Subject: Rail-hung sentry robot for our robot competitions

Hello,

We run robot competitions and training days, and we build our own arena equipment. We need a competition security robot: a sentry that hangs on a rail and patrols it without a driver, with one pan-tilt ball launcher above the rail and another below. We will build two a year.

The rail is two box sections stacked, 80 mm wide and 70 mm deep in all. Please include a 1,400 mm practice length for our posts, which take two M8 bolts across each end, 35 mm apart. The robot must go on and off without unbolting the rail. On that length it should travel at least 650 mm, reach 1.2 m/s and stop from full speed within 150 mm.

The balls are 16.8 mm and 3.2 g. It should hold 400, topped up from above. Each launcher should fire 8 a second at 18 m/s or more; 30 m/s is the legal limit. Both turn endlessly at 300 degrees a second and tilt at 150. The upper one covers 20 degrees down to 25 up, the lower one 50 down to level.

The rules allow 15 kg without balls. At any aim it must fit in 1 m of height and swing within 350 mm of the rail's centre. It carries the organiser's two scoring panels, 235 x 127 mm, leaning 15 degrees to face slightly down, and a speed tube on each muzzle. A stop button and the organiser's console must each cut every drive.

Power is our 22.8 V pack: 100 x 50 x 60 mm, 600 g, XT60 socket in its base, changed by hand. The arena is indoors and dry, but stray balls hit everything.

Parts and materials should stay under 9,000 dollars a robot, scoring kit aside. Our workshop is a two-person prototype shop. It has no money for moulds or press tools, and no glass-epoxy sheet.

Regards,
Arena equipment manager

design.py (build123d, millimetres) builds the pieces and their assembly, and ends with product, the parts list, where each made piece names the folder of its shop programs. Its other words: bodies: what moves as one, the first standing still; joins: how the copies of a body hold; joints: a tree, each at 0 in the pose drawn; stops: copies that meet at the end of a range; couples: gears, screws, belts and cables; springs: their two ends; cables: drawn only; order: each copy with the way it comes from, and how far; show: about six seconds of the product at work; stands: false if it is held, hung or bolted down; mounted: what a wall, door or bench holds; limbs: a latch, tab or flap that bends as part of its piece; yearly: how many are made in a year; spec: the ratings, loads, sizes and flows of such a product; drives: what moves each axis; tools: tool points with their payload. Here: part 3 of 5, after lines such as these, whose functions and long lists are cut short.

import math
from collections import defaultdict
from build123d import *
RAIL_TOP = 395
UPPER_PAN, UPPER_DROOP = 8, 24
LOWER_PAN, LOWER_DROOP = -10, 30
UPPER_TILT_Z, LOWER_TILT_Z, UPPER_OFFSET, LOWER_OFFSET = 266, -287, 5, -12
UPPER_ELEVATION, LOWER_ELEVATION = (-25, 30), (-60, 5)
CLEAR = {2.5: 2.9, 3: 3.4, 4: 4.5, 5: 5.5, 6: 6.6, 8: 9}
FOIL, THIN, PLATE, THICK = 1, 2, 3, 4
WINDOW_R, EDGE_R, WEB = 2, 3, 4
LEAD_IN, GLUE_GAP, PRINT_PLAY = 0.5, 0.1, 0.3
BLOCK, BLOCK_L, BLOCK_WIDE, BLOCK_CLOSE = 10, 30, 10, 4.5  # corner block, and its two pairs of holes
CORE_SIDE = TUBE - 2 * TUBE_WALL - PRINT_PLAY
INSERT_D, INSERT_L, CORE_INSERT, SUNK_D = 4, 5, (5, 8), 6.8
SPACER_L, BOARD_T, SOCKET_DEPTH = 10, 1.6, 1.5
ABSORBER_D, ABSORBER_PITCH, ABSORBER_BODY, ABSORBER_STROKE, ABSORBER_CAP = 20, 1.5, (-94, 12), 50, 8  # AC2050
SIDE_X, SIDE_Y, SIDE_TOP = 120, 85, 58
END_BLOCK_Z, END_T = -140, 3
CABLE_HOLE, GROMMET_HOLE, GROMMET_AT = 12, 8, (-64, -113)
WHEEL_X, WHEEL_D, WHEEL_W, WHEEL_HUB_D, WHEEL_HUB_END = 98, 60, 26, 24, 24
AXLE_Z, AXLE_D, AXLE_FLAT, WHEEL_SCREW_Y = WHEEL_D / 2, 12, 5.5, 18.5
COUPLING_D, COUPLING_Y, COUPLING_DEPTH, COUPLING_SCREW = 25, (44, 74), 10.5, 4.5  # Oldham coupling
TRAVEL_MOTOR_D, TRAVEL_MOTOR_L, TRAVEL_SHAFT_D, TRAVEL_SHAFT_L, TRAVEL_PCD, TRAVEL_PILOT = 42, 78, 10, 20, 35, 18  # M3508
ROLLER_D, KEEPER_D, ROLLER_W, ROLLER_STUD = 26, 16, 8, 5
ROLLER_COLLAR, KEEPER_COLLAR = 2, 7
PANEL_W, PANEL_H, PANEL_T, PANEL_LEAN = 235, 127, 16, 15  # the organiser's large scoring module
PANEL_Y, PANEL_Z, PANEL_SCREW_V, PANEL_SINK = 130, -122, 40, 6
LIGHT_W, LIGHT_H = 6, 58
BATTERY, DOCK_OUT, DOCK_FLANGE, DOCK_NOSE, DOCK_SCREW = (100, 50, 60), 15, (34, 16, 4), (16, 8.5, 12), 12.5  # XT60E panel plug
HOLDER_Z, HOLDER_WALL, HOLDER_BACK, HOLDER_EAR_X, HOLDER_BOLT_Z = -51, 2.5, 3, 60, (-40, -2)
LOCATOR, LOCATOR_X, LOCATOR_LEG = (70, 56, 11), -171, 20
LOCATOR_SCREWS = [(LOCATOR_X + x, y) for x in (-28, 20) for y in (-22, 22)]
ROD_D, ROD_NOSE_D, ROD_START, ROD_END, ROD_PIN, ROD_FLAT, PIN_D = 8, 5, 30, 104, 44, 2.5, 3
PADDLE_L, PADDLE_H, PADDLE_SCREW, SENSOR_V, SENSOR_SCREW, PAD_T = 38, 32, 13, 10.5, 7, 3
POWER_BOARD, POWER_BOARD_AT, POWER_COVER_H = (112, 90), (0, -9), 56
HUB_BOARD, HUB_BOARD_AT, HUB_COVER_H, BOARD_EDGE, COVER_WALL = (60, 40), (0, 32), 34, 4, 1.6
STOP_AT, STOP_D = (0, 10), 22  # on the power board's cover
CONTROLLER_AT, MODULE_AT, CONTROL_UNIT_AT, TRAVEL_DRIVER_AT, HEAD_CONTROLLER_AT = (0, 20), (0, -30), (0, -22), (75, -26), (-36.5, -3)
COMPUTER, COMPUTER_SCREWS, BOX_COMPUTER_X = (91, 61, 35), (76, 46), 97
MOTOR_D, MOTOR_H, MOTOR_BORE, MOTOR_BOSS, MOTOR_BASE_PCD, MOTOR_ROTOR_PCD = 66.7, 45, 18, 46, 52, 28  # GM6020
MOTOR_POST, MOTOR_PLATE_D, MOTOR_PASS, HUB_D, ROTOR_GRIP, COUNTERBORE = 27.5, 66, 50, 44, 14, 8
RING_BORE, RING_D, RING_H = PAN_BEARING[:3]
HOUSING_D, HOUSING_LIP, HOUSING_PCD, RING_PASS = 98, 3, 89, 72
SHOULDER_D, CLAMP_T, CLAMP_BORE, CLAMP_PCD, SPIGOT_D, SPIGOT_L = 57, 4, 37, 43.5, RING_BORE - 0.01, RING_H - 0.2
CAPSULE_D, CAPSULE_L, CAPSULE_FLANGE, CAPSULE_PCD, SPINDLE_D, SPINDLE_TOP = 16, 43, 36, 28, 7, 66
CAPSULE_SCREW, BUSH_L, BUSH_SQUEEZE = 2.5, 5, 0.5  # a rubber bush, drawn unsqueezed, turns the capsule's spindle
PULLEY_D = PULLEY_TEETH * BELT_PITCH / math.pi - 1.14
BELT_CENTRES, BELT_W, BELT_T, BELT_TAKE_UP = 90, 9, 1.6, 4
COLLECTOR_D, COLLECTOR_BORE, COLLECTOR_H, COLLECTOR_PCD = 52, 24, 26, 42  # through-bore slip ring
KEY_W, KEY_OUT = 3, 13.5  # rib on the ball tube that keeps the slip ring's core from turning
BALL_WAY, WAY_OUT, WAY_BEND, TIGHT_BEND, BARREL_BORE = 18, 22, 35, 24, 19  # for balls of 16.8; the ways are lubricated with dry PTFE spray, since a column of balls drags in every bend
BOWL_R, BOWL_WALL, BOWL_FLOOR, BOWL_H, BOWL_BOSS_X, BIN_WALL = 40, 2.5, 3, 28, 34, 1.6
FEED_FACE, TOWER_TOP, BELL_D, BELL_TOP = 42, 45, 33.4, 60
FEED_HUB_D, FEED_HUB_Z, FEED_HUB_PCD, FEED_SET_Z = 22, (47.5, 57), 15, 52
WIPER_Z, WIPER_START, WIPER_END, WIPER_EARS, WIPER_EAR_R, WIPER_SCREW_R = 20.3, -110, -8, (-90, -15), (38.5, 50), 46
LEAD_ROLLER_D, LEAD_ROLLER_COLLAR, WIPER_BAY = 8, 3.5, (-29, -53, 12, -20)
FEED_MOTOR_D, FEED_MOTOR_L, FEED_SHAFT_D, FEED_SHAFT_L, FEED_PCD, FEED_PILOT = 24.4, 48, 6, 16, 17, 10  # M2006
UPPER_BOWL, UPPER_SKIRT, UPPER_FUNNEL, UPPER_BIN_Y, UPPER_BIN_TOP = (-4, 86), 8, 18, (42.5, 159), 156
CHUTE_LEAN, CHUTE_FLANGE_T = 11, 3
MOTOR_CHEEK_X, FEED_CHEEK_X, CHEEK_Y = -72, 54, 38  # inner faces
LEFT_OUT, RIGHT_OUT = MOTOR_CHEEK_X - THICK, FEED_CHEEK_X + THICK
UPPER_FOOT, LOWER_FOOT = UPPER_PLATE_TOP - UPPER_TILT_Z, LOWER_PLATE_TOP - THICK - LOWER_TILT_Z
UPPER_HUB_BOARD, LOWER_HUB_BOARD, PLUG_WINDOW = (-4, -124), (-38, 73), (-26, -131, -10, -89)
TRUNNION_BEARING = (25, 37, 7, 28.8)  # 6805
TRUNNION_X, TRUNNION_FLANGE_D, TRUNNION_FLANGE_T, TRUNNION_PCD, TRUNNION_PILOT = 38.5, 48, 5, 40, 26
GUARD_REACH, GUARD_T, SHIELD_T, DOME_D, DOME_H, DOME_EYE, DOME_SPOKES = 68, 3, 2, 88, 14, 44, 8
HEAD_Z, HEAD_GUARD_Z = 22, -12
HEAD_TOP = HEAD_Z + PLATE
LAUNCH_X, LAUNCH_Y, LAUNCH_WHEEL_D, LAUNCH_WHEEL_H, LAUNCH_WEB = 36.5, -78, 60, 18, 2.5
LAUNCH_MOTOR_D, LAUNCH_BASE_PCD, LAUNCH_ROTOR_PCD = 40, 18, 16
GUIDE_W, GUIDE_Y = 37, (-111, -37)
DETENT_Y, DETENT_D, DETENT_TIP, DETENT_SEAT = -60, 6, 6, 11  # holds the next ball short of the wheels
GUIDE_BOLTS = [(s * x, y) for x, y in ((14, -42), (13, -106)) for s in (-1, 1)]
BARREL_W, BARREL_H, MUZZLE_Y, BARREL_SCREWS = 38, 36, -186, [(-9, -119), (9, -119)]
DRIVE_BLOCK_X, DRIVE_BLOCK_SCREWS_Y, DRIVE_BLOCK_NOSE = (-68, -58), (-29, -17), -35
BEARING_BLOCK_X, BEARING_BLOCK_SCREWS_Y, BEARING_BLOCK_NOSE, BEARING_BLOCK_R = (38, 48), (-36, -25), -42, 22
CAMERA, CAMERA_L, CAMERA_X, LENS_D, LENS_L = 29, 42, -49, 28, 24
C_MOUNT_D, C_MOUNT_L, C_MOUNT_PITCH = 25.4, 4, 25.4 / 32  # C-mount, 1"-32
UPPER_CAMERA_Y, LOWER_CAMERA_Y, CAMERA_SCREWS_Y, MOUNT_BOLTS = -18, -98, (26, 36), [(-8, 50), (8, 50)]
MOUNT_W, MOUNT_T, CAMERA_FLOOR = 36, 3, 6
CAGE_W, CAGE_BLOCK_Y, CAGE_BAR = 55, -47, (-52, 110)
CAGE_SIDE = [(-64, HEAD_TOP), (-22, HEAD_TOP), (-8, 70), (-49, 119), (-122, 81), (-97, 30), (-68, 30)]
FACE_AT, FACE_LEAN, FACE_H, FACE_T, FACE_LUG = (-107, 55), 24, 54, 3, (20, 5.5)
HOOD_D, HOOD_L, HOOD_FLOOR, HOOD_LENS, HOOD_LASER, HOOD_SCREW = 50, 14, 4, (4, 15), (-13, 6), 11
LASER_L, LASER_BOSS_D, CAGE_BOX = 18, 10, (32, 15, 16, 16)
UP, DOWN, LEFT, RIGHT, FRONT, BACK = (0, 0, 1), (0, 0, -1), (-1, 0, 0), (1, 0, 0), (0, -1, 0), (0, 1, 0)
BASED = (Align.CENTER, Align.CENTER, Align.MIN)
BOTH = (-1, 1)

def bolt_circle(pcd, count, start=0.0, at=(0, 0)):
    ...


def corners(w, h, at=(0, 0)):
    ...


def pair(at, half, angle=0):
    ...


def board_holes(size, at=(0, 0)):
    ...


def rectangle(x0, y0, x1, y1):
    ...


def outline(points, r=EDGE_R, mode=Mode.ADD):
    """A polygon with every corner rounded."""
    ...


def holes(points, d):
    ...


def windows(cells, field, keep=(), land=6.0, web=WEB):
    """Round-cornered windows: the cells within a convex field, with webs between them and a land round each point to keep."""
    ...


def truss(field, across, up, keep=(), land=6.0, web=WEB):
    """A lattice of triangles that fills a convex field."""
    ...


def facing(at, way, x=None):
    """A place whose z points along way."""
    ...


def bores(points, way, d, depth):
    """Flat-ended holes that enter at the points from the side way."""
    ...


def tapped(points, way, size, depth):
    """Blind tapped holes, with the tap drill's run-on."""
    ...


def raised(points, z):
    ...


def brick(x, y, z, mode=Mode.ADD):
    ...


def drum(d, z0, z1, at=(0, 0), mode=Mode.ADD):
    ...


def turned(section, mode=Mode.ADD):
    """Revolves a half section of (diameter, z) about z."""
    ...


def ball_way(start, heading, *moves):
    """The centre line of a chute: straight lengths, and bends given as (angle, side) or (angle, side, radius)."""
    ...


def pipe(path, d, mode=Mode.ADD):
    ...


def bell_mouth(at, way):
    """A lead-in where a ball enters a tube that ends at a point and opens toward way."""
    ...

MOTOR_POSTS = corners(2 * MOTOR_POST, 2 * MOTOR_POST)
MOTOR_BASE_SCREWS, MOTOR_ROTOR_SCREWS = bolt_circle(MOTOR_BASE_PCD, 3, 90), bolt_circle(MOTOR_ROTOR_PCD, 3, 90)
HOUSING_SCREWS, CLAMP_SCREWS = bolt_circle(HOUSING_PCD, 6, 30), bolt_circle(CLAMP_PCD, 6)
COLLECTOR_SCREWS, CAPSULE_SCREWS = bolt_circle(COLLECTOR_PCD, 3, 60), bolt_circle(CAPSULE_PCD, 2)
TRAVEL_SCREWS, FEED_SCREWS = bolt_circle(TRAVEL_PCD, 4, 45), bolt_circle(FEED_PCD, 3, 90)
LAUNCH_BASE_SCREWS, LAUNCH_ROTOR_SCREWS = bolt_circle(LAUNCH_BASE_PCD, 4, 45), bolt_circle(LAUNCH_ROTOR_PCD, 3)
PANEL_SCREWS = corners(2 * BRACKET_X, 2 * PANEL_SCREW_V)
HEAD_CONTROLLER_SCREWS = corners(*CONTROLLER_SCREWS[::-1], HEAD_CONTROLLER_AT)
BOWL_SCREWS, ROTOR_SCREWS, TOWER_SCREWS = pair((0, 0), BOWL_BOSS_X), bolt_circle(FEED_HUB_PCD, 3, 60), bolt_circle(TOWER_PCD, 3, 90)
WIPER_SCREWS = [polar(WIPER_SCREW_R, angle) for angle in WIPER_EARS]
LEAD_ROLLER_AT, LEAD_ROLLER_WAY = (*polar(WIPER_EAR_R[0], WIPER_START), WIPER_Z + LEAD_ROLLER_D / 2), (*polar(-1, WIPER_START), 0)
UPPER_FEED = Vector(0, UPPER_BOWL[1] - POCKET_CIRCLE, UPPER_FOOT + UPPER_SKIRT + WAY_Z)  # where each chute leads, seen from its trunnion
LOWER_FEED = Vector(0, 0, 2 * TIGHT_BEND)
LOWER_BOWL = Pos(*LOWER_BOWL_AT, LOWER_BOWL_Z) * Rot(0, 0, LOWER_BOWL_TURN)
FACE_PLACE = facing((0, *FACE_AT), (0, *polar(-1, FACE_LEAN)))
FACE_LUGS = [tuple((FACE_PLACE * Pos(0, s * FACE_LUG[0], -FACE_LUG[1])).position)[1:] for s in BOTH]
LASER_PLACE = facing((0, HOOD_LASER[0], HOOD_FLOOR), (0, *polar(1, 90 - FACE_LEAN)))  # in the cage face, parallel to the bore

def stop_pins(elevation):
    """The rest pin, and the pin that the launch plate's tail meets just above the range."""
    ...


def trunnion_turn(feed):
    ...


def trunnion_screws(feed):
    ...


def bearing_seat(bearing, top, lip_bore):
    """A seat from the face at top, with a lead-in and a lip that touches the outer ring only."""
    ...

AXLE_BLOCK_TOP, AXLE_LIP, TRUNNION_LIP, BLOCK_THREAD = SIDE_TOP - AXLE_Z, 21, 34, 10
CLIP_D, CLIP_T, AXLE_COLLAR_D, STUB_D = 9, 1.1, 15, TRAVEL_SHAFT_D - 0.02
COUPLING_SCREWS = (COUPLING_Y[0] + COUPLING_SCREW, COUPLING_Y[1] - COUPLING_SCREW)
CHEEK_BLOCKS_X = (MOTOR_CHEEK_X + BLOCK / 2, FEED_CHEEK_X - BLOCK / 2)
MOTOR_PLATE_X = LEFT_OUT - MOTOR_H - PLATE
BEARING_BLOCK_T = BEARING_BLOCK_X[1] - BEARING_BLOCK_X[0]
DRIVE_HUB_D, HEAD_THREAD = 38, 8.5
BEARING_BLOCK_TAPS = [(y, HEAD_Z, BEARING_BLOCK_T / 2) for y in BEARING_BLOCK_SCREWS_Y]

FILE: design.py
def make_bearing_block():
    """Holds the trunnion's bearing under the launch plate."""
    r = BEARING_BLOCK_R
    with BuildPart() as block:
        with BuildSketch():
            outline([(9, HEAD_Z), (r, 9), (r, -9), (9, -r), (-11, -r), (BEARING_BLOCK_NOSE, 7), (BEARING_BLOCK_NOSE, HEAD_Z)])
        extrude(amount=BEARING_BLOCK_T)
        bearing_seat(TRUNNION_BEARING, BEARING_BLOCK_T, TRUNNION_LIP)
        tapped(BEARING_BLOCK_TAPS, BACK, 4, HEAD_THREAD)
    return block.part


LAUNCH_AT = pair((0, LAUNCH_Y), LAUNCH_X)[::-1]
CAGE_BLOCKS_X = [s * (CAGE_W - BLOCK) / 2 for s in BOTH]
DRIVE_BLOCK_SCREWS = [(sum(DRIVE_BLOCK_X) / 2, y) for y in DRIVE_BLOCK_SCREWS_Y]
BEARING_BLOCK_SCREWS = [(sum(BEARING_BLOCK_X) / 2, y) for y in BEARING_BLOCK_SCREWS_Y]


def make_launch_plate():
    """One plate for both heads, with holes for either camera place and for the cage."""
    left, right = DRIVE_BLOCK_X[0], BEARING_BLOCK_X[1]
    mounts = [(CAMERA_X + x, at + y) for at in (UPPER_CAMERA_Y, LOWER_CAMERA_Y) for x, y in MOUNT_BOLTS]
    cage = [p for x in CAGE_BLOCKS_X for p in pair((x, CAGE_BLOCK_Y), BLOCK_WIDE, 90)]
    with BuildPart() as plate:
        with BuildSketch():
            outline([(left, 40), (left, -60), (-56, -72), (-56, -88), (-44, -98), (-19, -100), (-19, -126), (19, -126), (19, -100), (44, -98), (56, -88), (56, -68),
                     (right, -56), (right, 8), (34, 8), (28, 18), (-14, 18), (-14, 40)], 4)
            holes(DRIVE_BLOCK_SCREWS + BEARING_BLOCK_SCREWS, CLEAR[4])
            holes(GUIDE_BOLTS + BARREL_SCREWS + mounts + cage + [(a + x, b + y) for a, b in LAUNCH_AT for x, y in LAUNCH_BASE_SCREWS], CLEAR[3])
            holes(HEAD_CONTROLLER_SCREWS, CLEAR[3])
        extrude(amount=PLATE)
        with Locations(*raised(HEAD_CONTROLLER_SCREWS, PLATE)):
            CounterSinkHole(CLEAR[3] / 2, SUNK_D / 2, counter_sink_angle=90)
    return plate.part


def make_wheel_guard():
    half = [(20, -36), (46, -48), (66, -68), (66, -90), (34, -126), (22, -126), (22, -110.5)]
    with BuildPart() as guard:
        with BuildSketch():
            outline(half + [(-x, y) for x, y in reversed(half)], WINDOW_R)
            holes(GUIDE_BOLTS, CLEAR[3])
            for s in BOTH:
                truss([(s * x, y) for x, y in ((21, -43), (44, -53), (61, -70), (61, -88), (32, -121), (27, -121), (21, -102))], 2, 3, web=3)
        extrude(amount=PLATE)
    return guard.part


def make_ball_guide():
    """Turns the balls from the tilt axis into the nip of the wheels."""
    way = ball_way((TRUNNION_X - 1, 0, 0), LEFT, TRUNNION_X - 1 - WAY_BEND, (90, FRONT), -GUIDE_Y[0] - WAY_BEND)
    with BuildPart() as guide:
        with BuildSketch(Plane.XY.offset(HEAD_GUARD_Z)):
            outline(rectangle(-GUIDE_W / 2, GUIDE_Y[0], GUIDE_W / 2, GUIDE_Y[1]))
        extrude(amount=HEAD_Z - HEAD_GUARD_Z)
        pipe(way, WAY_OUT)
        for at in LAUNCH_AT:
            drum(LAUNCH_WHEEL_D + 3, HEAD_GUARD_Z, LAUNCH_WHEEL_H / 2 + 3, at, Mode.SUBTRACT)
            drum(LAUNCH_MOTOR_D + 6, 0, HEAD_Z, at, Mode.SUBTRACT)
        pipe(way, BALL_WAY, Mode.SUBTRACT)
        bores([(0, GUIDE_Y[0], 0)], FRONT, BARREL_BORE, DETENT_Y - DETENT_D - GUIDE_Y[0])
        bell_mouth(way @ 0, RIGHT)
        bores(raised(GUIDE_BOLTS, HEAD_Z), UP, CLEAR[3], HEAD_Z - HEAD_GUARD_Z)
        bores([(0, DETENT_Y, HEAD_Z)], UP, DETENT_D + PRINT_PLAY, HEAD_Z - DETENT_SEAT)
        bores([(0, DETENT_Y, HEAD_Z)], UP, DETENT_D - 1.5, HEAD_Z)
    return guide.part


def camera_mount(visor):
    """Floor and lens frame; the camera's front lies on y = 0."""
    half, floor, top, heel = MOUNT_W / 2, CAMERA_FLOOR, CAMERA_FLOOR + CAMERA + 4, MOUNT_BOLTS[0][1] + 6
    with BuildPart() as mount:
        brick((-half, half), (-MOUNT_T, CAMERA_L), (floor - MOUNT_T, floor))
        brick((-half, half), (CAMERA_L, heel), (0, floor))
        with BuildSketch(Plane.XZ):
            outline(rectangle(-half, floor - MOUNT_T, half, top), 1 if visor else 2.5)
        extrude(amount=MOUNT_T)
        with BuildSketch(Plane.YZ):
            Polygon((0, floor), (CAMERA_L, floor), (0, top - 12), align=None)
        extrude(amount=half, both=True)
        if visor:
            brick((-half, half), (-visor, CAMERA_L - 8), (top - 2, top + 1))
            with Locations(facing((0, 4 - visor, top + 2), RIGHT)):
                Cylinder(2, MOUNT_W)
        brick((-CAMERA / 2 - 0.5, CAMERA / 2 + 0.5), (0, CAMERA_L), (floor, top - 2), Mode.SUBTRACT)
        bores([(0, 0, floor + CAMERA / 2)], BACK, LENS_D + 1, MOUNT_T)
        bores(raised(MOUNT_BOLTS + [(0, y) for y in CAMERA_SCREWS_Y], floor), UP, CLEAR[3], floor)
    return mount.part


def make_upper_camera_mount():
    return camera_mount(visor=20)


def make_lower_camera_mount():
    return camera_mount(visor=0)


def make_cage_side():
    screws = pair((CAGE_BLOCK_Y, HEAD_TOP + BLOCK / 2), BLOCK_CLOSE) + FACE_LUGS + [CAGE_BAR]
    hub, rim = (-60, 68), [(-90, 35), (-25, 35), (-13, 69), (-51, 112), (-115, 79)]
    with BuildPart() as side:
        with BuildSketch():
            outline(CAGE_SIDE)
            holes(screws, CLEAR[3])
            windows([[hub, a, b] for a, b in zip(rim, rim[1:] + rim[:1])], rim, screws, 5, 3)
        extrude(amount=THIN)
    return side.part


def make_cage_face():
    half = CAGE_W / 2
    with BuildPart() as face:
        brick((-half, half), (-FACE_H / 2, FACE_H / 2), (-FACE_T, 0))
        for s in BOTH:
            for t in BOTH:
                brick((s * half, s * (half - 8)), (t * FACE_LUG[0] - 5, t * FACE_LUG[0] + 5), (-2 * FACE_LUG[1], 0))
            bores([(s * half, t * FACE_LUG[0], -FACE_LUG[1]) for t in BOTH], (s, 0, 0), INSERT_D, 8)
        bores([(0, HOOD_LENS[0], 0)], UP, HOOD_LENS[1], FACE_T)
        with Locations(LASER_PLACE * Pos(0, 0, -LASER_L)):
            Cylinder(LASER_BOSS_D / 2, LASER_L, align=BASED)
        brick((-half, half), (-FACE_H, FACE_H), (0, LASER_L), Mode.SUBTRACT)
        with Locations(LASER_PLACE):
            Cylinder((HOOD_LASER[1] + GLUE_GAP) / 2, 3 * LASER_L, mode=Mode.SUBTRACT)
        w, h, d, back = CAGE_BOX  # a roof over the camera, with a vented cap
        brick((-w / 2, w / 2), (FACE_H / 2 - THIN, FACE_H / 2), (-back, 0))
        brick((-w / 2, w / 2), (FACE_H / 2 - THIN, FACE_H / 2 + h), (-back - d, -back))
        brick((THIN - w / 2, w / 2 - THIN), (FACE_H / 2 - THIN, FACE_H / 2 + h - THIN), (-back - d, -back - THIN), Mode.SUBTRACT)
        with BuildSketch(Plane.XY.offset(-back)):
            with Locations(*[(0, FACE_H / 2 + k * h / 3) for k in (1, 2)]):
                SlotOverall(w - 12, 2.5)
        extrude(amount=-THIN, mode=Mode.SUBTRACT)
        bores(raised(pair((0, HOOD_LENS[0]), HOOD_SCREW), 0), UP, CLEAR[3], FACE_T)
    return face.part


def make_hood():
    """Cup that shades the look-down camera, with a window for the aiming laser."""
    with BuildPart() as hood:
        turned([(0, 0), (HOOD_D - 2, 0), (HOOD_D, 1), (HOOD_D, HOOD_L), (HOOD_D - 6, HOOD_L), (HOOD_D - 14, HOOD_FLOOR), (0, HOOD_FLOOR)])
        fillet(hood.edges().filter_by(GeomType.CIRCLE).group_by(Axis.Z)[-1], 1)
        bores([(0, HOOD_LENS[0], HOOD_L)], UP, HOOD_LENS[1] + GLUE_GAP, HOOD_L)
        with Locations(LASER_PLACE):
            Cylinder(HOOD_LASER[1] / 2 + 0.5, HOOD_L, mode=Mode.SUBTRACT)
        bores(raised(pair((0, HOOD_LENS[0]), HOOD_SCREW), HOOD_FLOOR), UP, CLEAR[3], HOOD_FLOOR)
    return hood.part


# ================================================================ boards
def bare_board(size):
    with BuildPart() as board:
        with BuildSketch():
            Rectangle(*size)
            holes(board_holes(size), 3.2)
        extrude(amount=BOARD_T)
    return board.part


def make_power_board():
    return bare_board(POWER_BOARD)


def make_hub_board():
    return bare_board(HUB_BOARD)


def board_cover(size, height, openings):
    """A hood against hits, on the board's own screws; openings are (side, width, height) for the leads."""
    w, h, nook = size[0] + 2.5 * COVER_WALL, size[1] + 2.5 * COVER_WALL, 2 * BOARD_EDGE + 1
    for inset, mode in ((0, Mode.ADD), (COVER_WALL, Mode.SUBTRACT)):
        with BuildSketch(mode=Mode.PRIVATE) as plan:
            Rectangle(w - 2 * inset, h - 2 * inset)
            with Locations(*corners(*size)):
                RectangleRounded(2 * (nook + inset) - 1, 2 * (nook + inset) - 1, 2 + inset, mode=Mode.SUBTRACT)
        extrude(plan.sketch, height + THIN * (not inset), mode=mode)
    for x, y in board_holes(size):
        brick((x - nook / 2 - 0.5, x + nook / 2 + 0.5), (y - nook / 2 - 0.5, y + nook / 2 + 0.5), (0, THIN))
    bores(raised(board_holes(size), THIN), UP, CLEAR[3], THIN)
    for (i, j, _), width, high in openings:
        with Locations((i * w / 2, j * h / 2, 0)):
            Box(*((4 * COVER_WALL, width) if i else (width, 4 * COVER_WALL)), high, align=BASED, mode=Mode.SUBTRACT)


def make_power_cover():
    with BuildPart() as cover:
        board_cover(POWER_BOARD, POWER_COVER_H, [(FRONT, 90, 44), (LEFT, 40, 36), (RIGHT, 40, 36)])
        drum(STOP_D + 10, POWER_COVER_H + THIN - PLATE, POWER_COVER_H, STOP_AT)
        bores([(*STOP_AT, POWER_COVER_H + THIN)], UP, STOP_D + PRINT_PLAY, PLATE)
    return cover.part


def make_hub_cover():
    with BuildPart() as cover:
        board_cover(HUB_BOARD, HUB_COVER_H, [(BACK, 38, HUB_COVER_H - 2), (RIGHT, 18, HUB_COVER_H - 2)])
    return cover.part


# ================================================================ standard parts
def hexagon(flats, z0, z1, mode=Mode.ADD):
    extrude(Face(Wire.make_polygon(raised(bolt_circle(flats / math.cos(math.pi / 6), 6), z0))), z1 - z0, dir=UP, mode=mode)


def make_cap_screw(size, length):
    head = {3: 5.5, 4: 7, 6: 10}[size]
    with BuildPart() as screw:
        turned([(0, -length), (size, -length), (size, 0), (head, 0), (head, size), (0, size)])
        hexagon({3: 2.5, 4: 3, 6: 5}[size], size / 2, size, Mode.SUBTRACT)
    return screw.part

def make_button_screw(size, length):
    head, high = 1.9 * size, 0.55 * size
    with BuildPart() as screw:
        turned([(0, -length), (size, -length), (size, 0), (head, 0), (head, 0.15 * high), (0.8 * head, 0.65 * high), (0.5 * head, high), (0, high)])
        hexagon({2.5: 1.5, 3: 2, 4: 2.5}[size], 0.4 * high, high, Mode.SUBTRACT)
    return screw.part


def make_sunk_screw(size, length):
    head = 2.24 * size
    with BuildPart() as screw:
        turned([(0, -length), (size, -length), (size, (size - head) / 2), (head, 0), (0, 0)])
        hexagon(2, -1.5, 0, Mode.SUBTRACT)
    return screw.part


def make_thumb_screw(size, length):
    with BuildPart() as screw:
        turned([(0, -length), (size, -length), (size, 0), (10, 0), (10, 7.5), (19, 7.5), (20, 8), (20, 11), (19, 11.5), (0, 11.5)])
    return screw.part


def make_thin_nut():
    with BuildPart() as nut:
        hexagon(30, 0, 10)
        drum(ABSORBER_D, 0, 10, mode=Mode.SUBTRACT)
    return nut.part


def make_set_screw(size, length):
    with BuildPart() as screw:
        drum(size, -length, 0)
        hexagon(size / 2, -1.5, 0, Mode.SUBTRACT)
    return screw.part


def make_lock_nut(size):
    flats = {3: 5.5, 4: 7, 6: 10}[size]
    with BuildPart() as nut:
        hexagon(flats, 0, 0.8 * size)
        drum(0.92 * flats, 0, size + 1)
        drum(size, 0, size + 1, mode=Mode.SUBTRACT)
    return nut.part


def make_standoff(size, length):
    with BuildPart() as standoff:
        hexagon({3: 5.5, 4: 7}[size], 0, length)
        drum(size, 0, length, mode=Mode.SUBTRACT)
    return standoff.part


def make_ring(bore, outside, z0, z1):
    """Spacers, inserts, bushes and tyres."""
    with BuildPart() as ring:
        drum(outside, z0, z1)
        drum(bore, z0, z1, mode=Mode.SUBTRACT)
    return ring.part


def make_inner_ring(bearing):
    bore, _, width, race = bearing
    with BuildPart() as ring:
        turned([(bore + 0.8, 0), (race, 0), (race, width), (bore + 0.8, width), (bore, width - 0.4), (bore, 0.4)])
    return ring.part


def make_outer_ring(bearing):
    _, d, width, race = bearing
    with BuildPart() as ring:
        turned([(race + 0.1, 0), (d - 0.8, 0), (d, 0.4), (d, width - 0.4), (d - 0.8, width), (race + 0.1, width)])
    return ring.part


def make_pin(d, length):
    with BuildPart() as pin:
        drum(d, 0, length)
    return pin.part


def make_clip():
    with BuildPart() as clip:
        with BuildSketch():
            Circle(9.25)
            Circle(CLIP_D / 2, mode=Mode.SUBTRACT)
            Polygon((0, -3.8), (10, -5), (10, 5), (0, 3.8), align=None, mode=Mode.SUBTRACT)
        extrude(amount=CLIP_T)
    return clip.part


def make_grommet():
    rim, lip = GROMMET_HOLE + 2.5, 1.5
    with BuildPart() as grommet:
        turned([(4, -lip), (rim - 1, -lip), (rim, 0), (GROMMET_HOLE, 0), (GROMMET_HOLE, END_T), (rim, END_T), (rim - 1, END_T + lip), (4, END_T + lip)])
    return grommet.part


def make_buffer_pad():
    with BuildPart() as pad:
        turned([(0, 0), (ROD_D, 0), (6.7, -PAD_T), (0, -PAD_T)])
    return pad.part


# ================================================================ bought units
def make_turret_stator():
    with BuildPart() as stator:
        turned([(MOTOR_BORE, 0), (MOTOR_D - 2, 0), (MOTOR_D, 1), (MOTOR_D, 16), (56, 16), (56, 36), (MOTOR_BORE, 36)])
        brick((MOTOR_D / 2 - 4, MOTOR_D / 2 + 2), (-11, 11), (3, 13))  # sockets
        bores(raised(MOTOR_BASE_SCREWS, 0), DOWN, 4, 10)
    return stator.part


def make_turret_rotor():
    with BuildPart() as rotor:
        turned([(56.1, 16.4), (MOTOR_D, 16.4), (MOTOR_D, MOTOR_H - 5), (MOTOR_D - 4, MOTOR_H - 3), (MOTOR_BOSS, MOTOR_H - 3), (MOTOR_BOSS, MOTOR_H),
                (MOTOR_BORE, MOTOR_H), (MOTOR_BORE, 36.1), (56.1, 36.1)])
        bores(raised(MOTOR_ROTOR_SCREWS, MOTOR_H), UP, 4, 8)
    return rotor.part


def geared_case(d, length, pilot, shaft, screws, size):
    """Gearbox and motor below z = 0, the pilot above it."""
    with BuildPart() as case:
        turned([(0, -length), (d - 6, -length), (d - 2, 2 - length), (d - 2, -0.5 * length), (d, -0.5 * length), (d, 0), (pilot, 0), (pilot, 2), (shaft + 0.1, 2), (shaft + 0.1, -10), (0, -10)])
        bores(raised(screws, 0), UP, size, 2 * size + 1)
    return case.part


def geared_shaft(d, length):
    with BuildPart() as shaft:
        turned([(0, -9.9), (d, -9.9), (d, length - LEAD_IN), (d - 1, length), (0, length)])
        brick((d / 2 - 0.5, d), (-d, d), (4, length), Mode.SUBTRACT)
    return shaft.part


def make_travel_motor():
    return geared_case(TRAVEL_MOTOR_D, TRAVEL_MOTOR_L, TRAVEL_PILOT, TRAVEL_SHAFT_D, TRAVEL_SCREWS, 4)


def make_travel_shaft():
    return geared_shaft(TRAVEL_SHAFT_D - 0.01, TRAVEL_SHAFT_L)


def make_feed_motor():
    return geared_case(FEED_MOTOR_D, FEED_MOTOR_L, FEED_PILOT, FEED_SHAFT_D, FEED_SCREWS, 3)


def make_feed_shaft():
    return geared_shaft(FEED_SHAFT_D - 0.01, FEED_SHAFT_L)


LAUNCH_MOTOR_L = HEAD_Z + LAUNCH_WHEEL_H / 2 - LAUNCH_WEB


def make_launch_stator():
    with BuildPart() as stator:
        turned([(0, 0), (LAUNCH_MOTOR_D - 2, 0), (LAUNCH_MOTOR_D, 1), (LAUNCH_MOTOR_D, 8), (33, 8), (33, 20), (0, 20)])
        bores(raised(LAUNCH_BASE_SCREWS, 0), DOWN, 3, 7)
    return stator.part


def make_launch_rotor():
    with BuildPart() as rotor:
        turned([(33.1, 8.4), (LAUNCH_MOTOR_D, 8.4), (LAUNCH_MOTOR_D, LAUNCH_MOTOR_L - LEAD_IN), (LAUNCH_MOTOR_D - 1, LAUNCH_MOTOR_L), (0, LAUNCH_MOTOR_L), (0, 20.1), (33.1, 20.1)])
        bores(raised(LAUNCH_ROTOR_SCREWS, LAUNCH_MOTOR_L), UP, 3, 7)
    return rotor.part


def make_launch_wheel():
    """Polyurethane tread on a cup that fits over the rotor; z as for the motor."""
    z0, z1 = HEAD_Z - LAUNCH_WHEEL_H / 2, HEAD_Z + LAUNCH_WHEEL_H / 2
    with BuildPart() as wheel:
        turned([(LAUNCH_MOTOR_D + 0.05, z0), (LAUNCH_WHEEL_D - 2, z0), (LAUNCH_WHEEL_D, z0 + 1), (LAUNCH_WHEEL_D, z1 - 1), (LAUNCH_WHEEL_D - 2, z1),
                (6, z1), (6, LAUNCH_MOTOR_L), (LAUNCH_MOTOR_D + 0.05, LAUNCH_MOTOR_L)])
        bores(raised(LAUNCH_ROTOR_SCREWS, z1), UP, CLEAR[3], LAUNCH_WEB)
    return wheel.part


def make_detent():
    with BuildPart() as plunger:
        drum(DETENT_D, DETENT_SEAT, HEAD_Z)
        drum(DETENT_D - 2, DETENT_TIP, DETENT_SEAT)
        fillet(plunger.edges().sort_by(Axis.Z)[0], 1.8)
    return plunger.part


def make_drive_wheel():
    half = WHEEL_W / 2
    with BuildPart() as wheel:
        turned([(AXLE_D, -half), (WHEEL_HUB_D, -half), (WHEEL_HUB_D, 5 - half), (42, 5 - half), (42, -half), (WHEEL_D - 4, -half), (WHEEL_D, 2 - half), (WHEEL_D, half - 2),
                (WHEEL_D - 4, half), (42, half), (42, half - 5), (WHEEL_HUB_D, half - 5), (WHEEL_HUB_D, WHEEL_HUB_END), (AXLE_D, WHEEL_HUB_END)])
        bores([(WHEEL_HUB_D / 2, 0, WHEEL_SCREW_Y)], RIGHT, 4, WHEEL_HUB_D / 2)
    return wheel.part


# thread, its length, and the collar's diameter and length
STUDS = {"Roller": (ROLLER_STUD, 18, 9, ROLLER_COLLAR), "Keeper": (ROLLER_STUD, 8, 9, KEEPER_COLLAR), "Lead-in": (3, INSERT_L, 5, LEAD_ROLLER_COLLAR)}


def make_roller_stud(size, length, d, collar):
    with BuildPart() as stud:
        turned([(0, -length), (size, -length), (size, 0), (d, 0), (d, collar + ROLLER_W), (0, collar + ROLLER_W)])
        hexagon({3: 2, 5: 3}[size], collar + ROLLER_W - 3, collar + ROLLER_W, Mode.SUBTRACT)
    return stud.part


def make_roller_tyre(d, stud):
    return make_ring(stud[2] + 0.1, d, stud[3], stud[3] + ROLLER_W)


def make_coupling():
    """Two hubs with an acetal slider between them, which takes up the offset of motor and axle; z as for the axle."""
    (z0, z1), r = COUPLING_Y, COUPLING_D / 2
    with BuildPart() as coupling:
        drum(COUPLING_D, z0, z1)
        for z, way, seam in ((z0, DOWN, z0 + COUPLING_DEPTH), (z1, UP, z1 - COUPLING_DEPTH)):
            bores([(0, 0, z)], way, TRAVEL_SHAFT_D, COUPLING_DEPTH)
            turned([(COUPLING_D - 2, seam - 0.3), (COUPLING_D, seam - 0.3), (COUPLING_D, seam + 0.3), (COUPLING_D - 2, seam + 0.3)], Mode.SUBTRACT)
        bores([(r, 0, z) for z in COUPLING_SCREWS], RIGHT, 4, r)
    return coupling.part


def make_absorber_body():
    back, front = ABSORBER_BODY
    with BuildPart() as body:
        turned([(0, back), (ABSORBER_D, back), (ABSORBER_D, front), (6.1, front), (6.1, -10), (14.1, -10), (14.1, -20 - ABSORBER_STROKE), (0, -20 - ABSORBER_STROKE)])
    return body.part


def make_absorber_rod():
    cap = ABSORBER_BODY[1] + ABSORBER_STROKE
    with BuildPart() as rod:
        turned([(0, -20), (14, -20), (14, -10), (6, -10), (6, cap), (18, cap), (18, cap + ABSORBER_CAP - 1), (16, cap + ABSORBER_CAP), (0, cap + ABSORBER_CAP)])
    return rod.part


def make_battery():
    """The pack stands on z = 0, over the dock's plug."""
    with BuildPart() as battery:
        Box(*BATTERY, align=BASED)
        fillet(battery.edges().filter_by(Axis.Z), 3)
        chamfer(battery.edges().group_by(Axis.Z)[0], 1.5)
        with Locations((0, HOLDER_BACK + 0.5 + BATTERY[1] / 2 - DOCK_OUT, 0)):
            for size, play in ((DOCK_FLANGE, 1), (DOCK_NOSE, 0.2)):
                Box(size[0] + play, size[1] + play, size[2] + 0.5, align=BASED, mode=Mode.SUBTRACT)
    return battery.part


def make_dock_plug():
    with BuildPart() as plug:
        Box(*DOCK_FLANGE, align=BASED)
        Box(*DOCK_NOSE, align=BASED)
        chamfer(plug.edges().group_by(Axis.Z)[-1], 1)
        with BuildSketch():
            SlotOverall(DOCK_NOSE[0] - 1, DOCK_NOSE[1] - 1)
        extrude(amount=-6)
        bores(raised(pair((0, 0), DOCK_SCREW), 0), DOWN, 3, DOCK_FLANGE[2])
    return plug.part


def make_belt():
    with BuildPart() as belt:
        with BuildSketch():
            with Locations((BELT_CENTRES / 2, 0)):
                SlotCenterToCenter(BELT_CENTRES, PULLEY_D + 2 * BELT_T)
                SlotCenterToCenter(BELT_CENTRES, PULLEY_D, mode=Mode.SUBTRACT)
        extrude(amount=BELT_W)
    return belt.part


CAPSULE_FLANGE_T, CAPSULE_Z = 3.5, SIDE_TOP - MOTOR_H - PLATE


def make_capsule():
    with BuildPart() as capsule:
        drum(CAPSULE_FLANGE, -CAPSULE_FLANGE_T, 0)
        drum(CAPSULE_D, 0, CAPSULE_L)
        bores([(0, 0, CAPSULE_L)], UP, SPINDLE_D + 0.1, 20)
        bores(raised(CAPSULE_SCREWS, 0), UP, CLEAR[CAPSULE_SCREW], CAPSULE_FLANGE_T)
    return capsule.part


def make_spindle():
    with BuildPart() as spindle:
        drum(SPINDLE_D, CAPSULE_L - 19.9, SPINDLE_TOP - CAPSULE_Z)
    return spindle.part


def make_collector_case():
    with BuildPart() as case:
        drum(COLLECTOR_D, 0, COLLECTOR_H)
        drum(34.1, 0, COLLECTOR_H, mode=Mode.SUBTRACT)
        drum(38.1, 10, COLLECTOR_H - 4, mode=Mode.SUBTRACT)
        bores(raised(COLLECTOR_SCREWS, 0), DOWN, 3, 8)
    return case.part


def make_collector_core():
    with BuildPart() as core:
        drum(34, 1, COLLECTOR_H)
        drum(38, 10.05, COLLECTOR_H - 4.05)
        drum(COLLECTOR_BORE, 0, COLLECTOR_H, mode=Mode.SUBTRACT)
        brick((-KEY_OUT - 0.5, 0), (-KEY_W / 2 - PRINT_PLAY, KEY_W / 2 + PRINT_PLAY), (0, COLLECTOR_H), Mode.SUBTRACT)
    return core.part


def make_scoring_panel():
    with BuildPart() as panel:
        with BuildSketch():
            outline([(s * x, t * y) for s, t, flip in ((1, 1, 1), (-1, 1, -1), (-1, -1, 1), (1, -1, -1))
                     for x, y in ((PANEL_W / 2, PANEL_H / 2 - 7), (PANEL_W / 2 - 7, PANEL_H / 2), (46, PANEL_H / 2), (42, PANEL_H / 2 - 4))[::flip]], 4)
        extrude(amount=PANEL_T)
        chamfer(panel.edges().group_by(Axis.Z)[-1], 1.5)
        for s in BOTH:
            brick((s * PANEL_W / 2, s * (PANEL_W / 2 - LIGHT_W)), (-LIGHT_H / 2, LIGHT_H / 2), (4, PANEL_T), Mode.SUBTRACT)
        bores(raised(PANEL_SCREWS, PANEL_T), UP, CLEAR[4], PANEL_T)
        bores(raised(PANEL_SCREWS, PANEL_T), UP, 11, PANEL_SINK)
    return panel.part


def make_panel_light():
    with BuildPart() as light:
        Box(LIGHT_W, LIGHT_H, PANEL_T - 4, align=BASED)
        fillet(light.edges().group_by(Axis.Z)[-1], 1.5)
    return light.part


def make_speed_tube():
    with BuildPart() as tube:
        with BuildSketch(Plane.XZ.offset(-GUIDE_Y[0])):
            Rectangle(BARREL_W, BARREL_H)
        extrude(amount=GUIDE_Y[0] - MUZZLE_Y)
        chamfer(tube.edges().filter_by(Axis.Y), 6)
        chamfer(tube.edges().group_by(Axis.Y)[0], 2)
        brick((-14, 14), (GUIDE_Y[0] - 15, GUIDE_Y[0]), (0, HEAD_Z))
        for s in BOTH:
            brick((s * BARREL_W / 2, s * (BARREL_W / 2 - 1)), (MUZZLE_Y + 10, GUIDE_Y[0] - 18), (-3, 3), Mode.SUBTRACT)  # light strips
        for y, depth, width in ((MUZZLE_Y + 7, 0.6, 0.8), (GUIDE_Y[0] - 18, 1.5, 3)):  # the seam of the end cap, and the neck
            with BuildSketch(Plane.XZ.offset(-y)):
                Rectangle(BARREL_W + 2, BARREL_H + 2)
                with BuildSketch(mode=Mode.PRIVATE) as core:
                    Rectangle(BARREL_W - 2 * depth, BARREL_H - 2 * depth)
                    chamfer(core.vertices(), 6 - 0.6 * depth)
                add(core.sketch, mode=Mode.SUBTRACT)
            extrude(amount=-width, mode=Mode.SUBTRACT)
        bores([(0, MUZZLE_Y + 16, BARREL_H / 2)], UP, 4, 1)  # status lamp
        bores([(0, MUZZLE_Y, 0)], FRONT, BARREL_BORE, GUIDE_Y[0] - MUZZLE_Y)
        bores(raised(BARREL_SCREWS, HEAD_Z), UP, 3, 9)
    return tube.part


def make_camera():
    with BuildPart() as camera:
        brick((-CAMERA / 2, CAMERA / 2), (0, CAMERA_L), (0, CAMERA))
        chamfer(camera.edges().filter_by(Axis.Y), 1.5)
        bores([(0, y, 0) for y in CAMERA_SCREWS_Y], DOWN, 3, 6)
        bores([(0, 0, CAMERA / 2)], FRONT, C_MOUNT_D, C_MOUNT_L + 2)
    return camera.part


def make_lens():
    with BuildPart() as lens:
        turned([(0, -C_MOUNT_L), (C_MOUNT_D, -C_MOUNT_L), (C_MOUNT_D, 0), (LENS_D, 0), (LENS_D, 12), (LENS_D - 1.5, 12), (LENS_D - 1.5, 15), (LENS_D, 15), (LENS_D, LENS_L),
                (LENS_D - 3, LENS_L), (LENS_D - 9, LENS_L - 4), (0, LENS_L - 3)])
    return lens.part


def make_look_down_camera():
    with BuildPart() as camera:
        brick((-15, 15), (-11, 11), (-18, 0))
        drum(HOOD_LENS[1] - 1, 0, FACE_T + HOOD_FLOOR + 1)
        bores(raised(pair((0, 0), HOOD_SCREW), 0), UP, 3, 7)
    return camera.part


def make_case(size, screws=(), r=3, thread=3):
    """A boxed unit that stands on z = 0, with a socket in each end and tapped holes in its base."""
    with BuildPart() as case:
        Box(*size, align=BASED)
        fillet(case.edges().filter_by(Axis.Z), r)
        chamfer(case.edges().group_by(Axis.Z)[-1], 1)
        with Locations(*raised(pair((0, 0), size[0] / 2), size[2] / 2)):
            Box(2 * SOCKET_DEPTH, min(size[1] - 2 * r - 1, 30), min(size[2] - 3, 8), mode=Mode.SUBTRACT)
        if screws:
            bores(raised(screws, 0), DOWN, thread, 8)
    return case.part


def make_computer():
    case = make_case(COMPUTER, corners(*COMPUTER_SCREWS))
    with BuildPart() as computer:
        add(case)
        with Locations(*[(8 * k, 0, COMPUTER[2]) for k in range(-4, 5)]):
            Box(4, COMPUTER[1], 8, mode=Mode.SUBTRACT)  # cooling fins
    return computer.part


def make_stop_body():
    with BuildPart() as body:
        turned([(0, -32), (26, -32), (26, -PLATE), (STOP_D, -PLATE), (STOP_D, 0), (0, 0)])
    return body.part


def make_stop_head():
    with BuildPart() as head:
        turned([(0, 0), (28, 0), (28, 5), (16, 5), (16, 11), (32, 11), (32, 17), (24, 21), (0, 22)])
    return head.part


CONTROLLER, DRIVER, FEED_DRIVER = (60, 41, 16), (49, 26, 11), (50, 22, 7)
POWER_MODULE, CONTROL_UNIT, LIGHT_BAR, RECEIVER, SENSOR = (64, 40, 20), (44, 36, 16), (130, 14, 14), (42, 28, 8), (22, 11, 14)
LOCATOR_TAPS = [(x - LOCATOR_X, y) for x, y in LOCATOR_SCREWS]


# ================================================================ where each copy sits, and the order of assembly
# Screws without a lock nut, and all set screws, are fitted with threadlocker.
PLACES, BODIES, JOINS = defaultdict(list), defaultdict(list), []
CARRIAGE = Pos(0, 0, RAIL_TOP)
PAN = {"upper": CARRIAGE * Rot(0, 0, UPPER_PAN), "lower": CARRIAGE * Rot(0, 0, LOWER_PAN)}
YOKE = {"upper": PAN["upper"] * Pos(UPPER_OFFSET, 0, UPPER_TILT_Z), "lower": PAN["lower"] * Pos(LOWER_OFFSET, 0, LOWER_TILT_Z)}
HEAD = {"upper": YOKE["upper"] * Rot(UPPER_DROOP, 0, 0), "lower": YOKE["lower"] * Rot(LOWER_DROOP, 0, 0)}
BOWL = {"upper": YOKE["upper"] * Pos(*UPPER_BOWL, UPPER_FOOT + UPPER_SKIRT), "lower": CARRIAGE * LOWER_BOWL}
JOINTS, COUPLES, DRIVES, STOPS, SPRINGS, LIMBS = [], [], [], [], [], []


def spot(frame, at):
    return [round(v, 3) for v in (frame * Pos(*at)).position]


def heading(frame, way):
    return [round(v, 5) for v in (frame * Pos(*way)).position - frame.position]


def against(way):
    return tuple(-v for v in way)


class Bench:
    """A sub-assembly: it takes copies in the order in which they are fitted, in one frame and, unless told otherwise, on one body."""

    def __init__(self, name, frame, body, steps=None):
        self.name, self.frame, self.body, self.steps = name, frame, body, [] if steps is None else steps

    def at(self, frame, body=None):
        return Bench(self.name, frame, body or self.body, self.steps)

    def copy(self, piece, place, body=None):
        PLACES[piece].append(self.frame * place)
        BODIES[body or self.body].append(f"{piece}-{len(PLACES[piece])}")
        return BODIES[body or self.body][-1]

    def step(self, names, way, travel, **more):
        if not self.steps:
            more = {}
        elif isinstance(way, list):
            more["path"] = [heading(self.frame, move) for move in way]
        elif way:
            more.update({"from": heading(self.frame, way), "travel": travel})
        self.steps.append({"put": names, **more})
        return names

    def put(self, piece, place, way=UP, travel=60, body=None, **more):
        return self.step([self.copy(piece, place, body)], way, travel, **more)[0]

    def unit(self, parts, way=UP, travel=60):
        """The fixed and the moving part of a bought unit, as (piece, place, body)."""
        return self.step([self.copy(*part) for part in parts], way, travel)

    def group(self, other, way, travel=200):
        self.steps.append({"group": other.name, "steps": other.steps})
        self.step(["@" + other.name], way, travel)

    def screws(self, piece, points, way, travel=None):
        length = float(piece.rpartition("x")[2]) if "x" in piece.split()[-1] else 10
        return self.step([self.copy(piece, facing(p, way)) for p in points], way, travel or length + 6)

    def bolts(self, piece, points, way, grip, nut_path=None):
        self.screws(piece, points, way)
        nuts = [self.copy("Lock nut " + piece.split()[-1][:2], facing(Vector(p) - Vector(way) * grip, against(way))) for p in points]
        self.step(nuts, nut_path or against(way), 16)

    def inserts(self, host, points, way, piece="Insert M3x5"):
        JOINS.extend([name, host, "press"] for name in self.screws(piece, points, way))

    def cased(self, piece, place, way, screws, screw="Screw M3x8"):
        """A boxed unit on a plate, screwed from behind it."""
        self.put(piece, place, way, 30)
        self.at(self.frame * place).screws(screw, raised(corners(*screws), -PLATE), DOWN)

    def taped(self, piece, place, way, host, travel=30):
        JOINS.append([self.put(piece, place, way, travel), host, "glue"])  # the drivers have no screw holes, and lie on heat-conducting tape

    def tube(self, piece, core, place, way, tube, far=None):
        """A frame tube with its core; far is the side of the core that takes inserts."""
        name = self.put(piece, place, way, 20)
        inside = Bench(f"{self.name} {core.lower()} {len(PLACES[core]) + 1}", self.frame * place, self.body)
        host = inside.put(core, Location())
        if far:
            inside.inserts(host, [(x, 0, far[2] * CORE_SIDE / 2) for x, _ in tube[2]], far, "Insert M4x8")
        self.group(inside, RIGHT, tube[0][1] - tube[0][0] + 10)
        return name

    def block(self, at, long, wide, way):
        self.put("Corner block", facing(at, wide, long), way, 30)

    def block_screws(self, blocks, long, way, half, sheet):
        self.screws("Screw M3x10", [Vector(at) + Vector(long) * s * half + Vector(way) * (BLOCK / 2 + sheet) for at in blocks for s in BOTH], way)

    def board(self, piece, size, place, sheet, cover=None):
        """A board on tapped standoffs, under its cover; place lies on the face of its sheet."""
        on, points = self.at(self.frame * place), board_holes(size)
        on.step([on.copy("Board standoff", Pos(*p)) for p in points], UP, 20)
        on.screws("Screw M3x8", raised(points, -sheet), DOWN)
        on.put(piece, Pos(0, 0, SPACER_L), UP, 20)
        if cover:
            hood = Bench(self.name + " cover", on.frame * Pos(0, 0, SPACER_L + BOARD_T), self.body)
            hood.put(cover, Location())
            if piece == "Power board":
                hood.put("Stop switch", Pos(*STOP_AT, POWER_COVER_H + THIN), DOWN, 20)
                hood.put("Stop button", Pos(*STOP_AT, POWER_COVER_H + THIN), UP, 20)
            on.group(hood, UP, 40)
        on.screws("Screw M3x8" if cover else "Screw M3x6", raised(points, SPACER_L + BOARD_T + THIN * bool(cover)), UP)


def joint(name, on, moves, frame, at, axis, kind="hinge", **more):
    JOINTS.append({"name": name, "type": kind, "on": on, "moves": moves, "at": spot(frame, at), "axis": heading(frame, axis), **more})


def drive(name, parts, rated, peak, speed):
    DRIVES.append({"joint": name, "by": parts, "rated": rated, "peak": peak, "speed": speed, "brake": False})


def turret_motor(bench, place, rotor_frame, rotor_body, way, plate="Motor plate", posts=MOTOR_POSTS):
    """A GM6020 in four posts under its plate; place is the face that the posts stand on, with z toward the rotor's side."""
    base = place * Pos(0, 0, -MOTOR_H)
    cage = Bench(rotor_body + " motor", bench.frame * base, bench.body)
    cage.put(plate, Pos(0, 0, -PLATE))
    stator = cage.copy("Turret stator", Location())
    parts = cage.step([stator, cage.at(rotor_frame).copy("Turret rotor", base, rotor_body)], UP, 30)
    cage.screws("Screw M4x10", raised(MOTOR_BASE_SCREWS, -PLATE), DOWN)
    on = bench.at(bench.frame * place)
    on.step([on.copy("Motor post", Pos(*p, -MOTOR_H)) for p in posts], DOWN, 20)
    on.screws("Screw M4x12", raised(posts, THICK), UP)
    bench.group(cage, way, 60)
    return parts, bench.at(cage.frame)


def roller(bench, kind, name, place, way):
    """An idler: it turns only while something bears on it."""
    bench.unit([(kind + " stud", place, None), (kind + " tyre", place, name)], way, STUDS[kind][1] + 4)
    joint(name, bench.body, name, bench.frame * place, (0, 0, STUDS[kind][3] + ROLLER_W / 2), UP)


def feeder(which, hopper_body):
    """Tower, motor and rotor, which go into the bowl as one."""
    body = which + " feed rotor"
    tower = Bench(which + " feeder", BOWL[which], hopper_body)
    tower.inserts(tower.put("Feeder tower", Location()), raised(TOWER_SCREWS, BOWL_FLOOR), DOWN)
    parts = tower.unit([("Feed motor", Pos(0, 0, FEED_FACE), None), ("Feed shaft", Pos(0, 0, FEED_FACE), body)], DOWN, 70)
    tower.screws("Screw M3x8", raised(FEED_SCREWS, TOWER_TOP), UP)
    rotor = tower.at(BOWL[which], body)
    rotor.put("Feed hub", Location(), UP, 30)
    rotor.screws("Set screw M4x8", [(FEED_SHAFT_D / 2 - 0.5 + 8, 0, FEED_SET_Z)], RIGHT)
    rotor.put("Feed rotor", Location(), UP, 60)
    rotor.screws("Screw M3x8", raised(ROTOR_SCREWS, BELL_TOP), UP)
    joint(which + " feed", hopper_body, body, BOWL[which], (0, 0, FEED_FACE), UP)
    drive(which + " feed", parts, 1.0, 1.8, 450)
    return tower


def hopper(which, body, skirt):
    bowl = Bench(which + " hopper", BOWL[which], body)
    name = bowl.put(which.capitalize() + " hopper", Location())
    bowl.inserts(name, raised(WIPER_SCREWS, WIPER_Z), UP)
    bowl.inserts(name, raised(BOWL_SCREWS, -skirt), DOWN)
    bowl.group(feeder(which, body), UP, 200)
    bowl.screws("Screw M3x8", raised(TOWER_SCREWS, 0), DOWN)
    wiper = Bench(which + " wiper", BOWL[which], body)
    wiper.inserts(wiper.put("Feeder wiper", Location()), [LEAD_ROLLER_AT], LEAD_ROLLER_WAY)
    roller(wiper, "Lead-in", which + " lead-in roller", facing(LEAD_ROLLER_AT, LEAD_ROLLER_WAY), LEAD_ROLLER_WAY)
    bowl.group(wiper, UP, 200)
    bowl.screws("Screw M3x12", raised(WIPER_SCREWS, WIPER_Z + LEAD_ROLLER_D), UP)
    return bowl, name


def pan_bearing(which, shoulder):
    """Hub, crossed-roller ring and clamp ring; shoulder has z toward the spigot's end."""
    hub = Bench(which + " pan bearing", PAN[which] * shoulder, which + " pan")
    name = hub.put(which.capitalize() + " hub", Location())
    hub.unit([("Pan ring inner", Location(), None), ("Pan ring outer", Location(), "carriage")], UP, 40)
    hub.put("Clamp ring", facing((0, 0, RING_H + CLAMP_T), DOWN), UP, 30)
    hub.screws("Screw M3x10", raised(CLAMP_SCREWS, RING_H + CLAMP_T), UP)
    hub.at(CARRIAGE * shoulder, "carriage").put("Pan housing", facing((0, 0, RING_H + HOUSING_LIP), DOWN), UP, 40)
    joint(which + " pan", "carriage", which + " pan", CARRIAGE, tuple((shoulder * Pos(0, 0, RING_H / 2)).position), UP)
    return hub, name


# ---------------------------------------------------------------- heads
def cage(head):
    blocks = [(x, CAGE_BLOCK_Y, HEAD_TOP + BLOCK / 2) for x in CAGE_BLOCKS_X]
    face = Bench("cage face", head.frame * FACE_PLACE, head.body)
    name = face.put("Cage face", Location())
    for s in BOTH:
        face.inserts(name, [(s * CAGE_W / 2, t * FACE_LUG[0], -FACE_LUG[1]) for t in BOTH], (s, 0, 0))
    face.put("Look-down camera", Pos(0, HOOD_LENS[0], -FACE_T), DOWN, 30)
    face.put("Hood", Location(), UP, 20)
    face.screws("Screw M3x12", raised(pair((0, HOOD_LENS[0]), HOOD_SCREW), HOOD_FLOOR), UP)
    JOINS.append([face.at(face.frame * LASER_PLACE).put("Laser", Pos(0, 0, -LASER_L - 2), UP, 40), name, "glue"])  # set on the point of impact while the glue cures
    for s in BOTH:
        out = s * (CAGE_W / 2 + THIN)
        head.put("Cage side", facing((min(out, s * CAGE_W / 2), 0, 0), RIGHT), UP, 30)
        head.block_screws([blocks[s > 0]], BACK, (s, 0, 0), BLOCK_CLOSE, THIN)
        if s < 0:
            head.group(face, UP, 120)
            head.put("Cage bar", facing((-CAGE_W / 2, *CAGE_BAR), RIGHT), RIGHT, 20)
        head.screws("Screw M3x6", [(out, *p) for p in FACE_LUGS + [CAGE_BAR]], (s, 0, 0))


def camera(which, bench):
    mount = Bench(which + " camera", HEAD[which] * Pos(CAMERA_X, UPPER_CAMERA_Y if which == "upper" else LOWER_CAMERA_Y, HEAD_TOP), which + " head")
    mount.put(which.capitalize() + " camera mount", Location())
    mount.put("Camera", Pos(0, 0, CAMERA_FLOOR), BACK, 80)
    mount.put("Lens", facing((0, 0, CAMERA_FLOOR + CAMERA / 2), FRONT), FRONT, 30)
    mount.screws("Screw M3x8", [(0, y, CAMERA_FLOOR - MOUNT_T) for y in CAMERA_SCREWS_Y], DOWN)
    on = bench.at(mount.frame, mount.body)
    on.group(mount, UP, 100)
    on.bolts("Screw M3x16", raised(MOUNT_BOLTS, CAMERA_FLOOR), UP, CAMERA_FLOOR + PLATE, [(0, 0, -7.5), (-120, 0, 0) if which == "lower" else (0, 120, 0)])


def launcher(which):
    head = Bench(which + " launcher", HEAD[which], which + " head")
    plate = head.put("Launch plate", Pos(0, 0, HEAD_Z))
    if which == "upper":
        blocks = [(x, CAGE_BLOCK_Y, HEAD_TOP + BLOCK / 2) for x in CAGE_BLOCKS_X]
        for at in blocks:
            head.block(at, BACK, UP, UP)
        head.block_screws(blocks, BACK, DOWN, BLOCK_WIDE, PLATE)
    guide = Bench(which + " ball guide", head.frame, head.body)
    guide.put("Ball guide", Location())
    guide.put("Ball detent", Pos(0, DETENT_Y, 0), UP, 20)
    head.group(guide, DOWN, 60)
    for side, (x, y) in zip(("left", "right"), LAUNCH_AT):
        name, place = f"{which} {side} launch wheel", facing((x, y, HEAD_Z), DOWN)
        parts = head.unit([("Launch stator", place, None), ("Launch rotor", place, name)], DOWN, 30)
        head.screws("Screw M3x8", [(x + a, y + b, HEAD_TOP) for a, b in LAUNCH_BASE_SCREWS], UP)
        wheel = head.at(head.frame * place, name)
        wheel.put("Launch wheel", Location(), UP, 30)
        wheel.screws("Screw M3x8", raised(LAUNCH_ROTOR_SCREWS, LAUNCH_MOTOR_L + LAUNCH_WEB), UP)
        joint(name, head.body, name, head.frame, (x, y, 8), DOWN if x < 0 else UP)
        drive(name, parts, 0.15, 0.25, 48000)
    head.put("Wheel guard", Pos(0, 0, HEAD_GUARD_Z - PLATE), DOWN, 20)
    head.bolts("Cap screw M3x45", raised(GUIDE_BOLTS, HEAD_TOP), UP, HEAD_TOP - HEAD_GUARD_Z + PLATE)
    head.put("Speed tube", Location(), FRONT, 40)
    head.screws("Screw M3x10", raised(BARREL_SCREWS, HEAD_TOP), UP)
    head.put("Bearing block", facing((BEARING_BLOCK_X[0], 0, 0), RIGHT), RIGHT, 30)
    head.screws("Screw M4x10", raised(BEARING_BLOCK_SCREWS, HEAD_TOP), UP)
    seat = facing((BEARING_BLOCK_X[1] - TRUNNION_BEARING[2], 0, 0), RIGHT)
    head.unit([("Trunnion bearing outer", seat, None), ("Trunnion bearing inner", seat, which + " pan")], RIGHT, 20)
    head.put("Controller", facing((*HEAD_CONTROLLER_AT, HEAD_Z), DOWN, BACK), DOWN, 30)
    head.screws("Sunk screw M3x8", raised(HEAD_CONTROLLER_SCREWS, HEAD_TOP), UP)
    for at in pair((0, -5) if which == "upper" else (-41.5, 15), 13.5):
        head.taped("Motor driver", facing((*at, HEAD_TOP), UP, BACK), UP, plate)
    if which == "upper":
        cage(head)
    return head

def tilt_axis(which):
    """The left cheek with its motor and the whole head."""
    cheek = Bench(which + " tilt axis", YOKE[which], which + " pan")
    cheek.put(which.capitalize() + " motor cheek", facing((LEFT_OUT, 0, 0), RIGHT))
    droop, (low, high) = (UPPER_DROOP, UPPER_ELEVATION) if which == "upper" else (LOWER_DROOP, LOWER_ELEVATION)
    for at in stop_pins((low, high)):
        cheek.put("Rest pin", facing((MOTOR_CHEEK_X, *at), RIGHT), RIGHT, 20)
        cheek.screws("Screw M4x10", [(LEFT_OUT, *at)], LEFT)
    parts, plate = turret_motor(cheek, facing((LEFT_OUT, 0, 0), RIGHT), HEAD[which], which + " head", LEFT)
    if which == "upper":
        cheek.put("Motor dome", facing((MOTOR_PLATE_X, 0, 0), LEFT), LEFT, 30)
        plate.screws("Screw M4x12", raised(MOTOR_POSTS, -PLATE - GUARD_T), DOWN)
        cheek.board("Hub board", HUB_BOARD, facing((LEFT_OUT, *UPPER_HUB_BOARD), LEFT, UP), THICK, "Hub cover")
    else:
        plate.screws("Screw M4x10", [(x, y, -PLATE) for x, y in MOTOR_POSTS if y < 0], DOWN)
    head = cheek.at(HEAD[which], which + " head")
    place = facing((DRIVE_BLOCK_X[1], 0, 0), LEFT, FRONT)
    block = head.put("Drive block", place, RIGHT, 30)
    JOINS.append([head.put("Cable liner", place, RIGHT, 80), block, "glue"])
    head.screws("Cap screw M4x20", [(LEFT_OUT + ROTOR_GRIP, y, z) for y, z in MOTOR_ROTOR_SCREWS], RIGHT)
    head.group(launcher(which), RIGHT, 60)
    head.screws("Screw M4x10", raised(DRIVE_BLOCK_SCREWS, HEAD_TOP), UP)
    camera(which, head)
    feed = UPPER_FEED if which == "upper" else LOWER_FEED
    cheek.put("Trunnion", facing((0, 0, 0), RIGHT) * Rot(0, 0, trunnion_turn(feed)), RIGHT, 30)
    joint(which + " tilt", which + " pan", which + " head", YOKE[which], (0, 0, 0), LEFT, range=[low + droop, high + droop])
    drive(which + " tilt", parts, 1.2, 2.0, 180)
    return cheek


def close_yoke(which, yoke, blocks_y, block_z):
    yoke.put(which.capitalize() + " feed cheek", facing((FEED_CHEEK_X, 0, 0), RIGHT), RIGHT, 30)
    for x, way in zip(CHEEK_BLOCKS_X, (LEFT, RIGHT)):
        yoke.block_screws([(x, y, block_z) for y in blocks_y], BACK, way, BLOCK_CLOSE, THICK)


def finish_yoke(which, yoke, feed, way):
    yoke.put(which.capitalize() + " chute", Location(), way, 160)
    yoke.screws("Screw M3x12", [(RIGHT_OUT + CHUTE_FLANGE_T, y, z) for y, z in trunnion_screws(feed)], RIGHT)
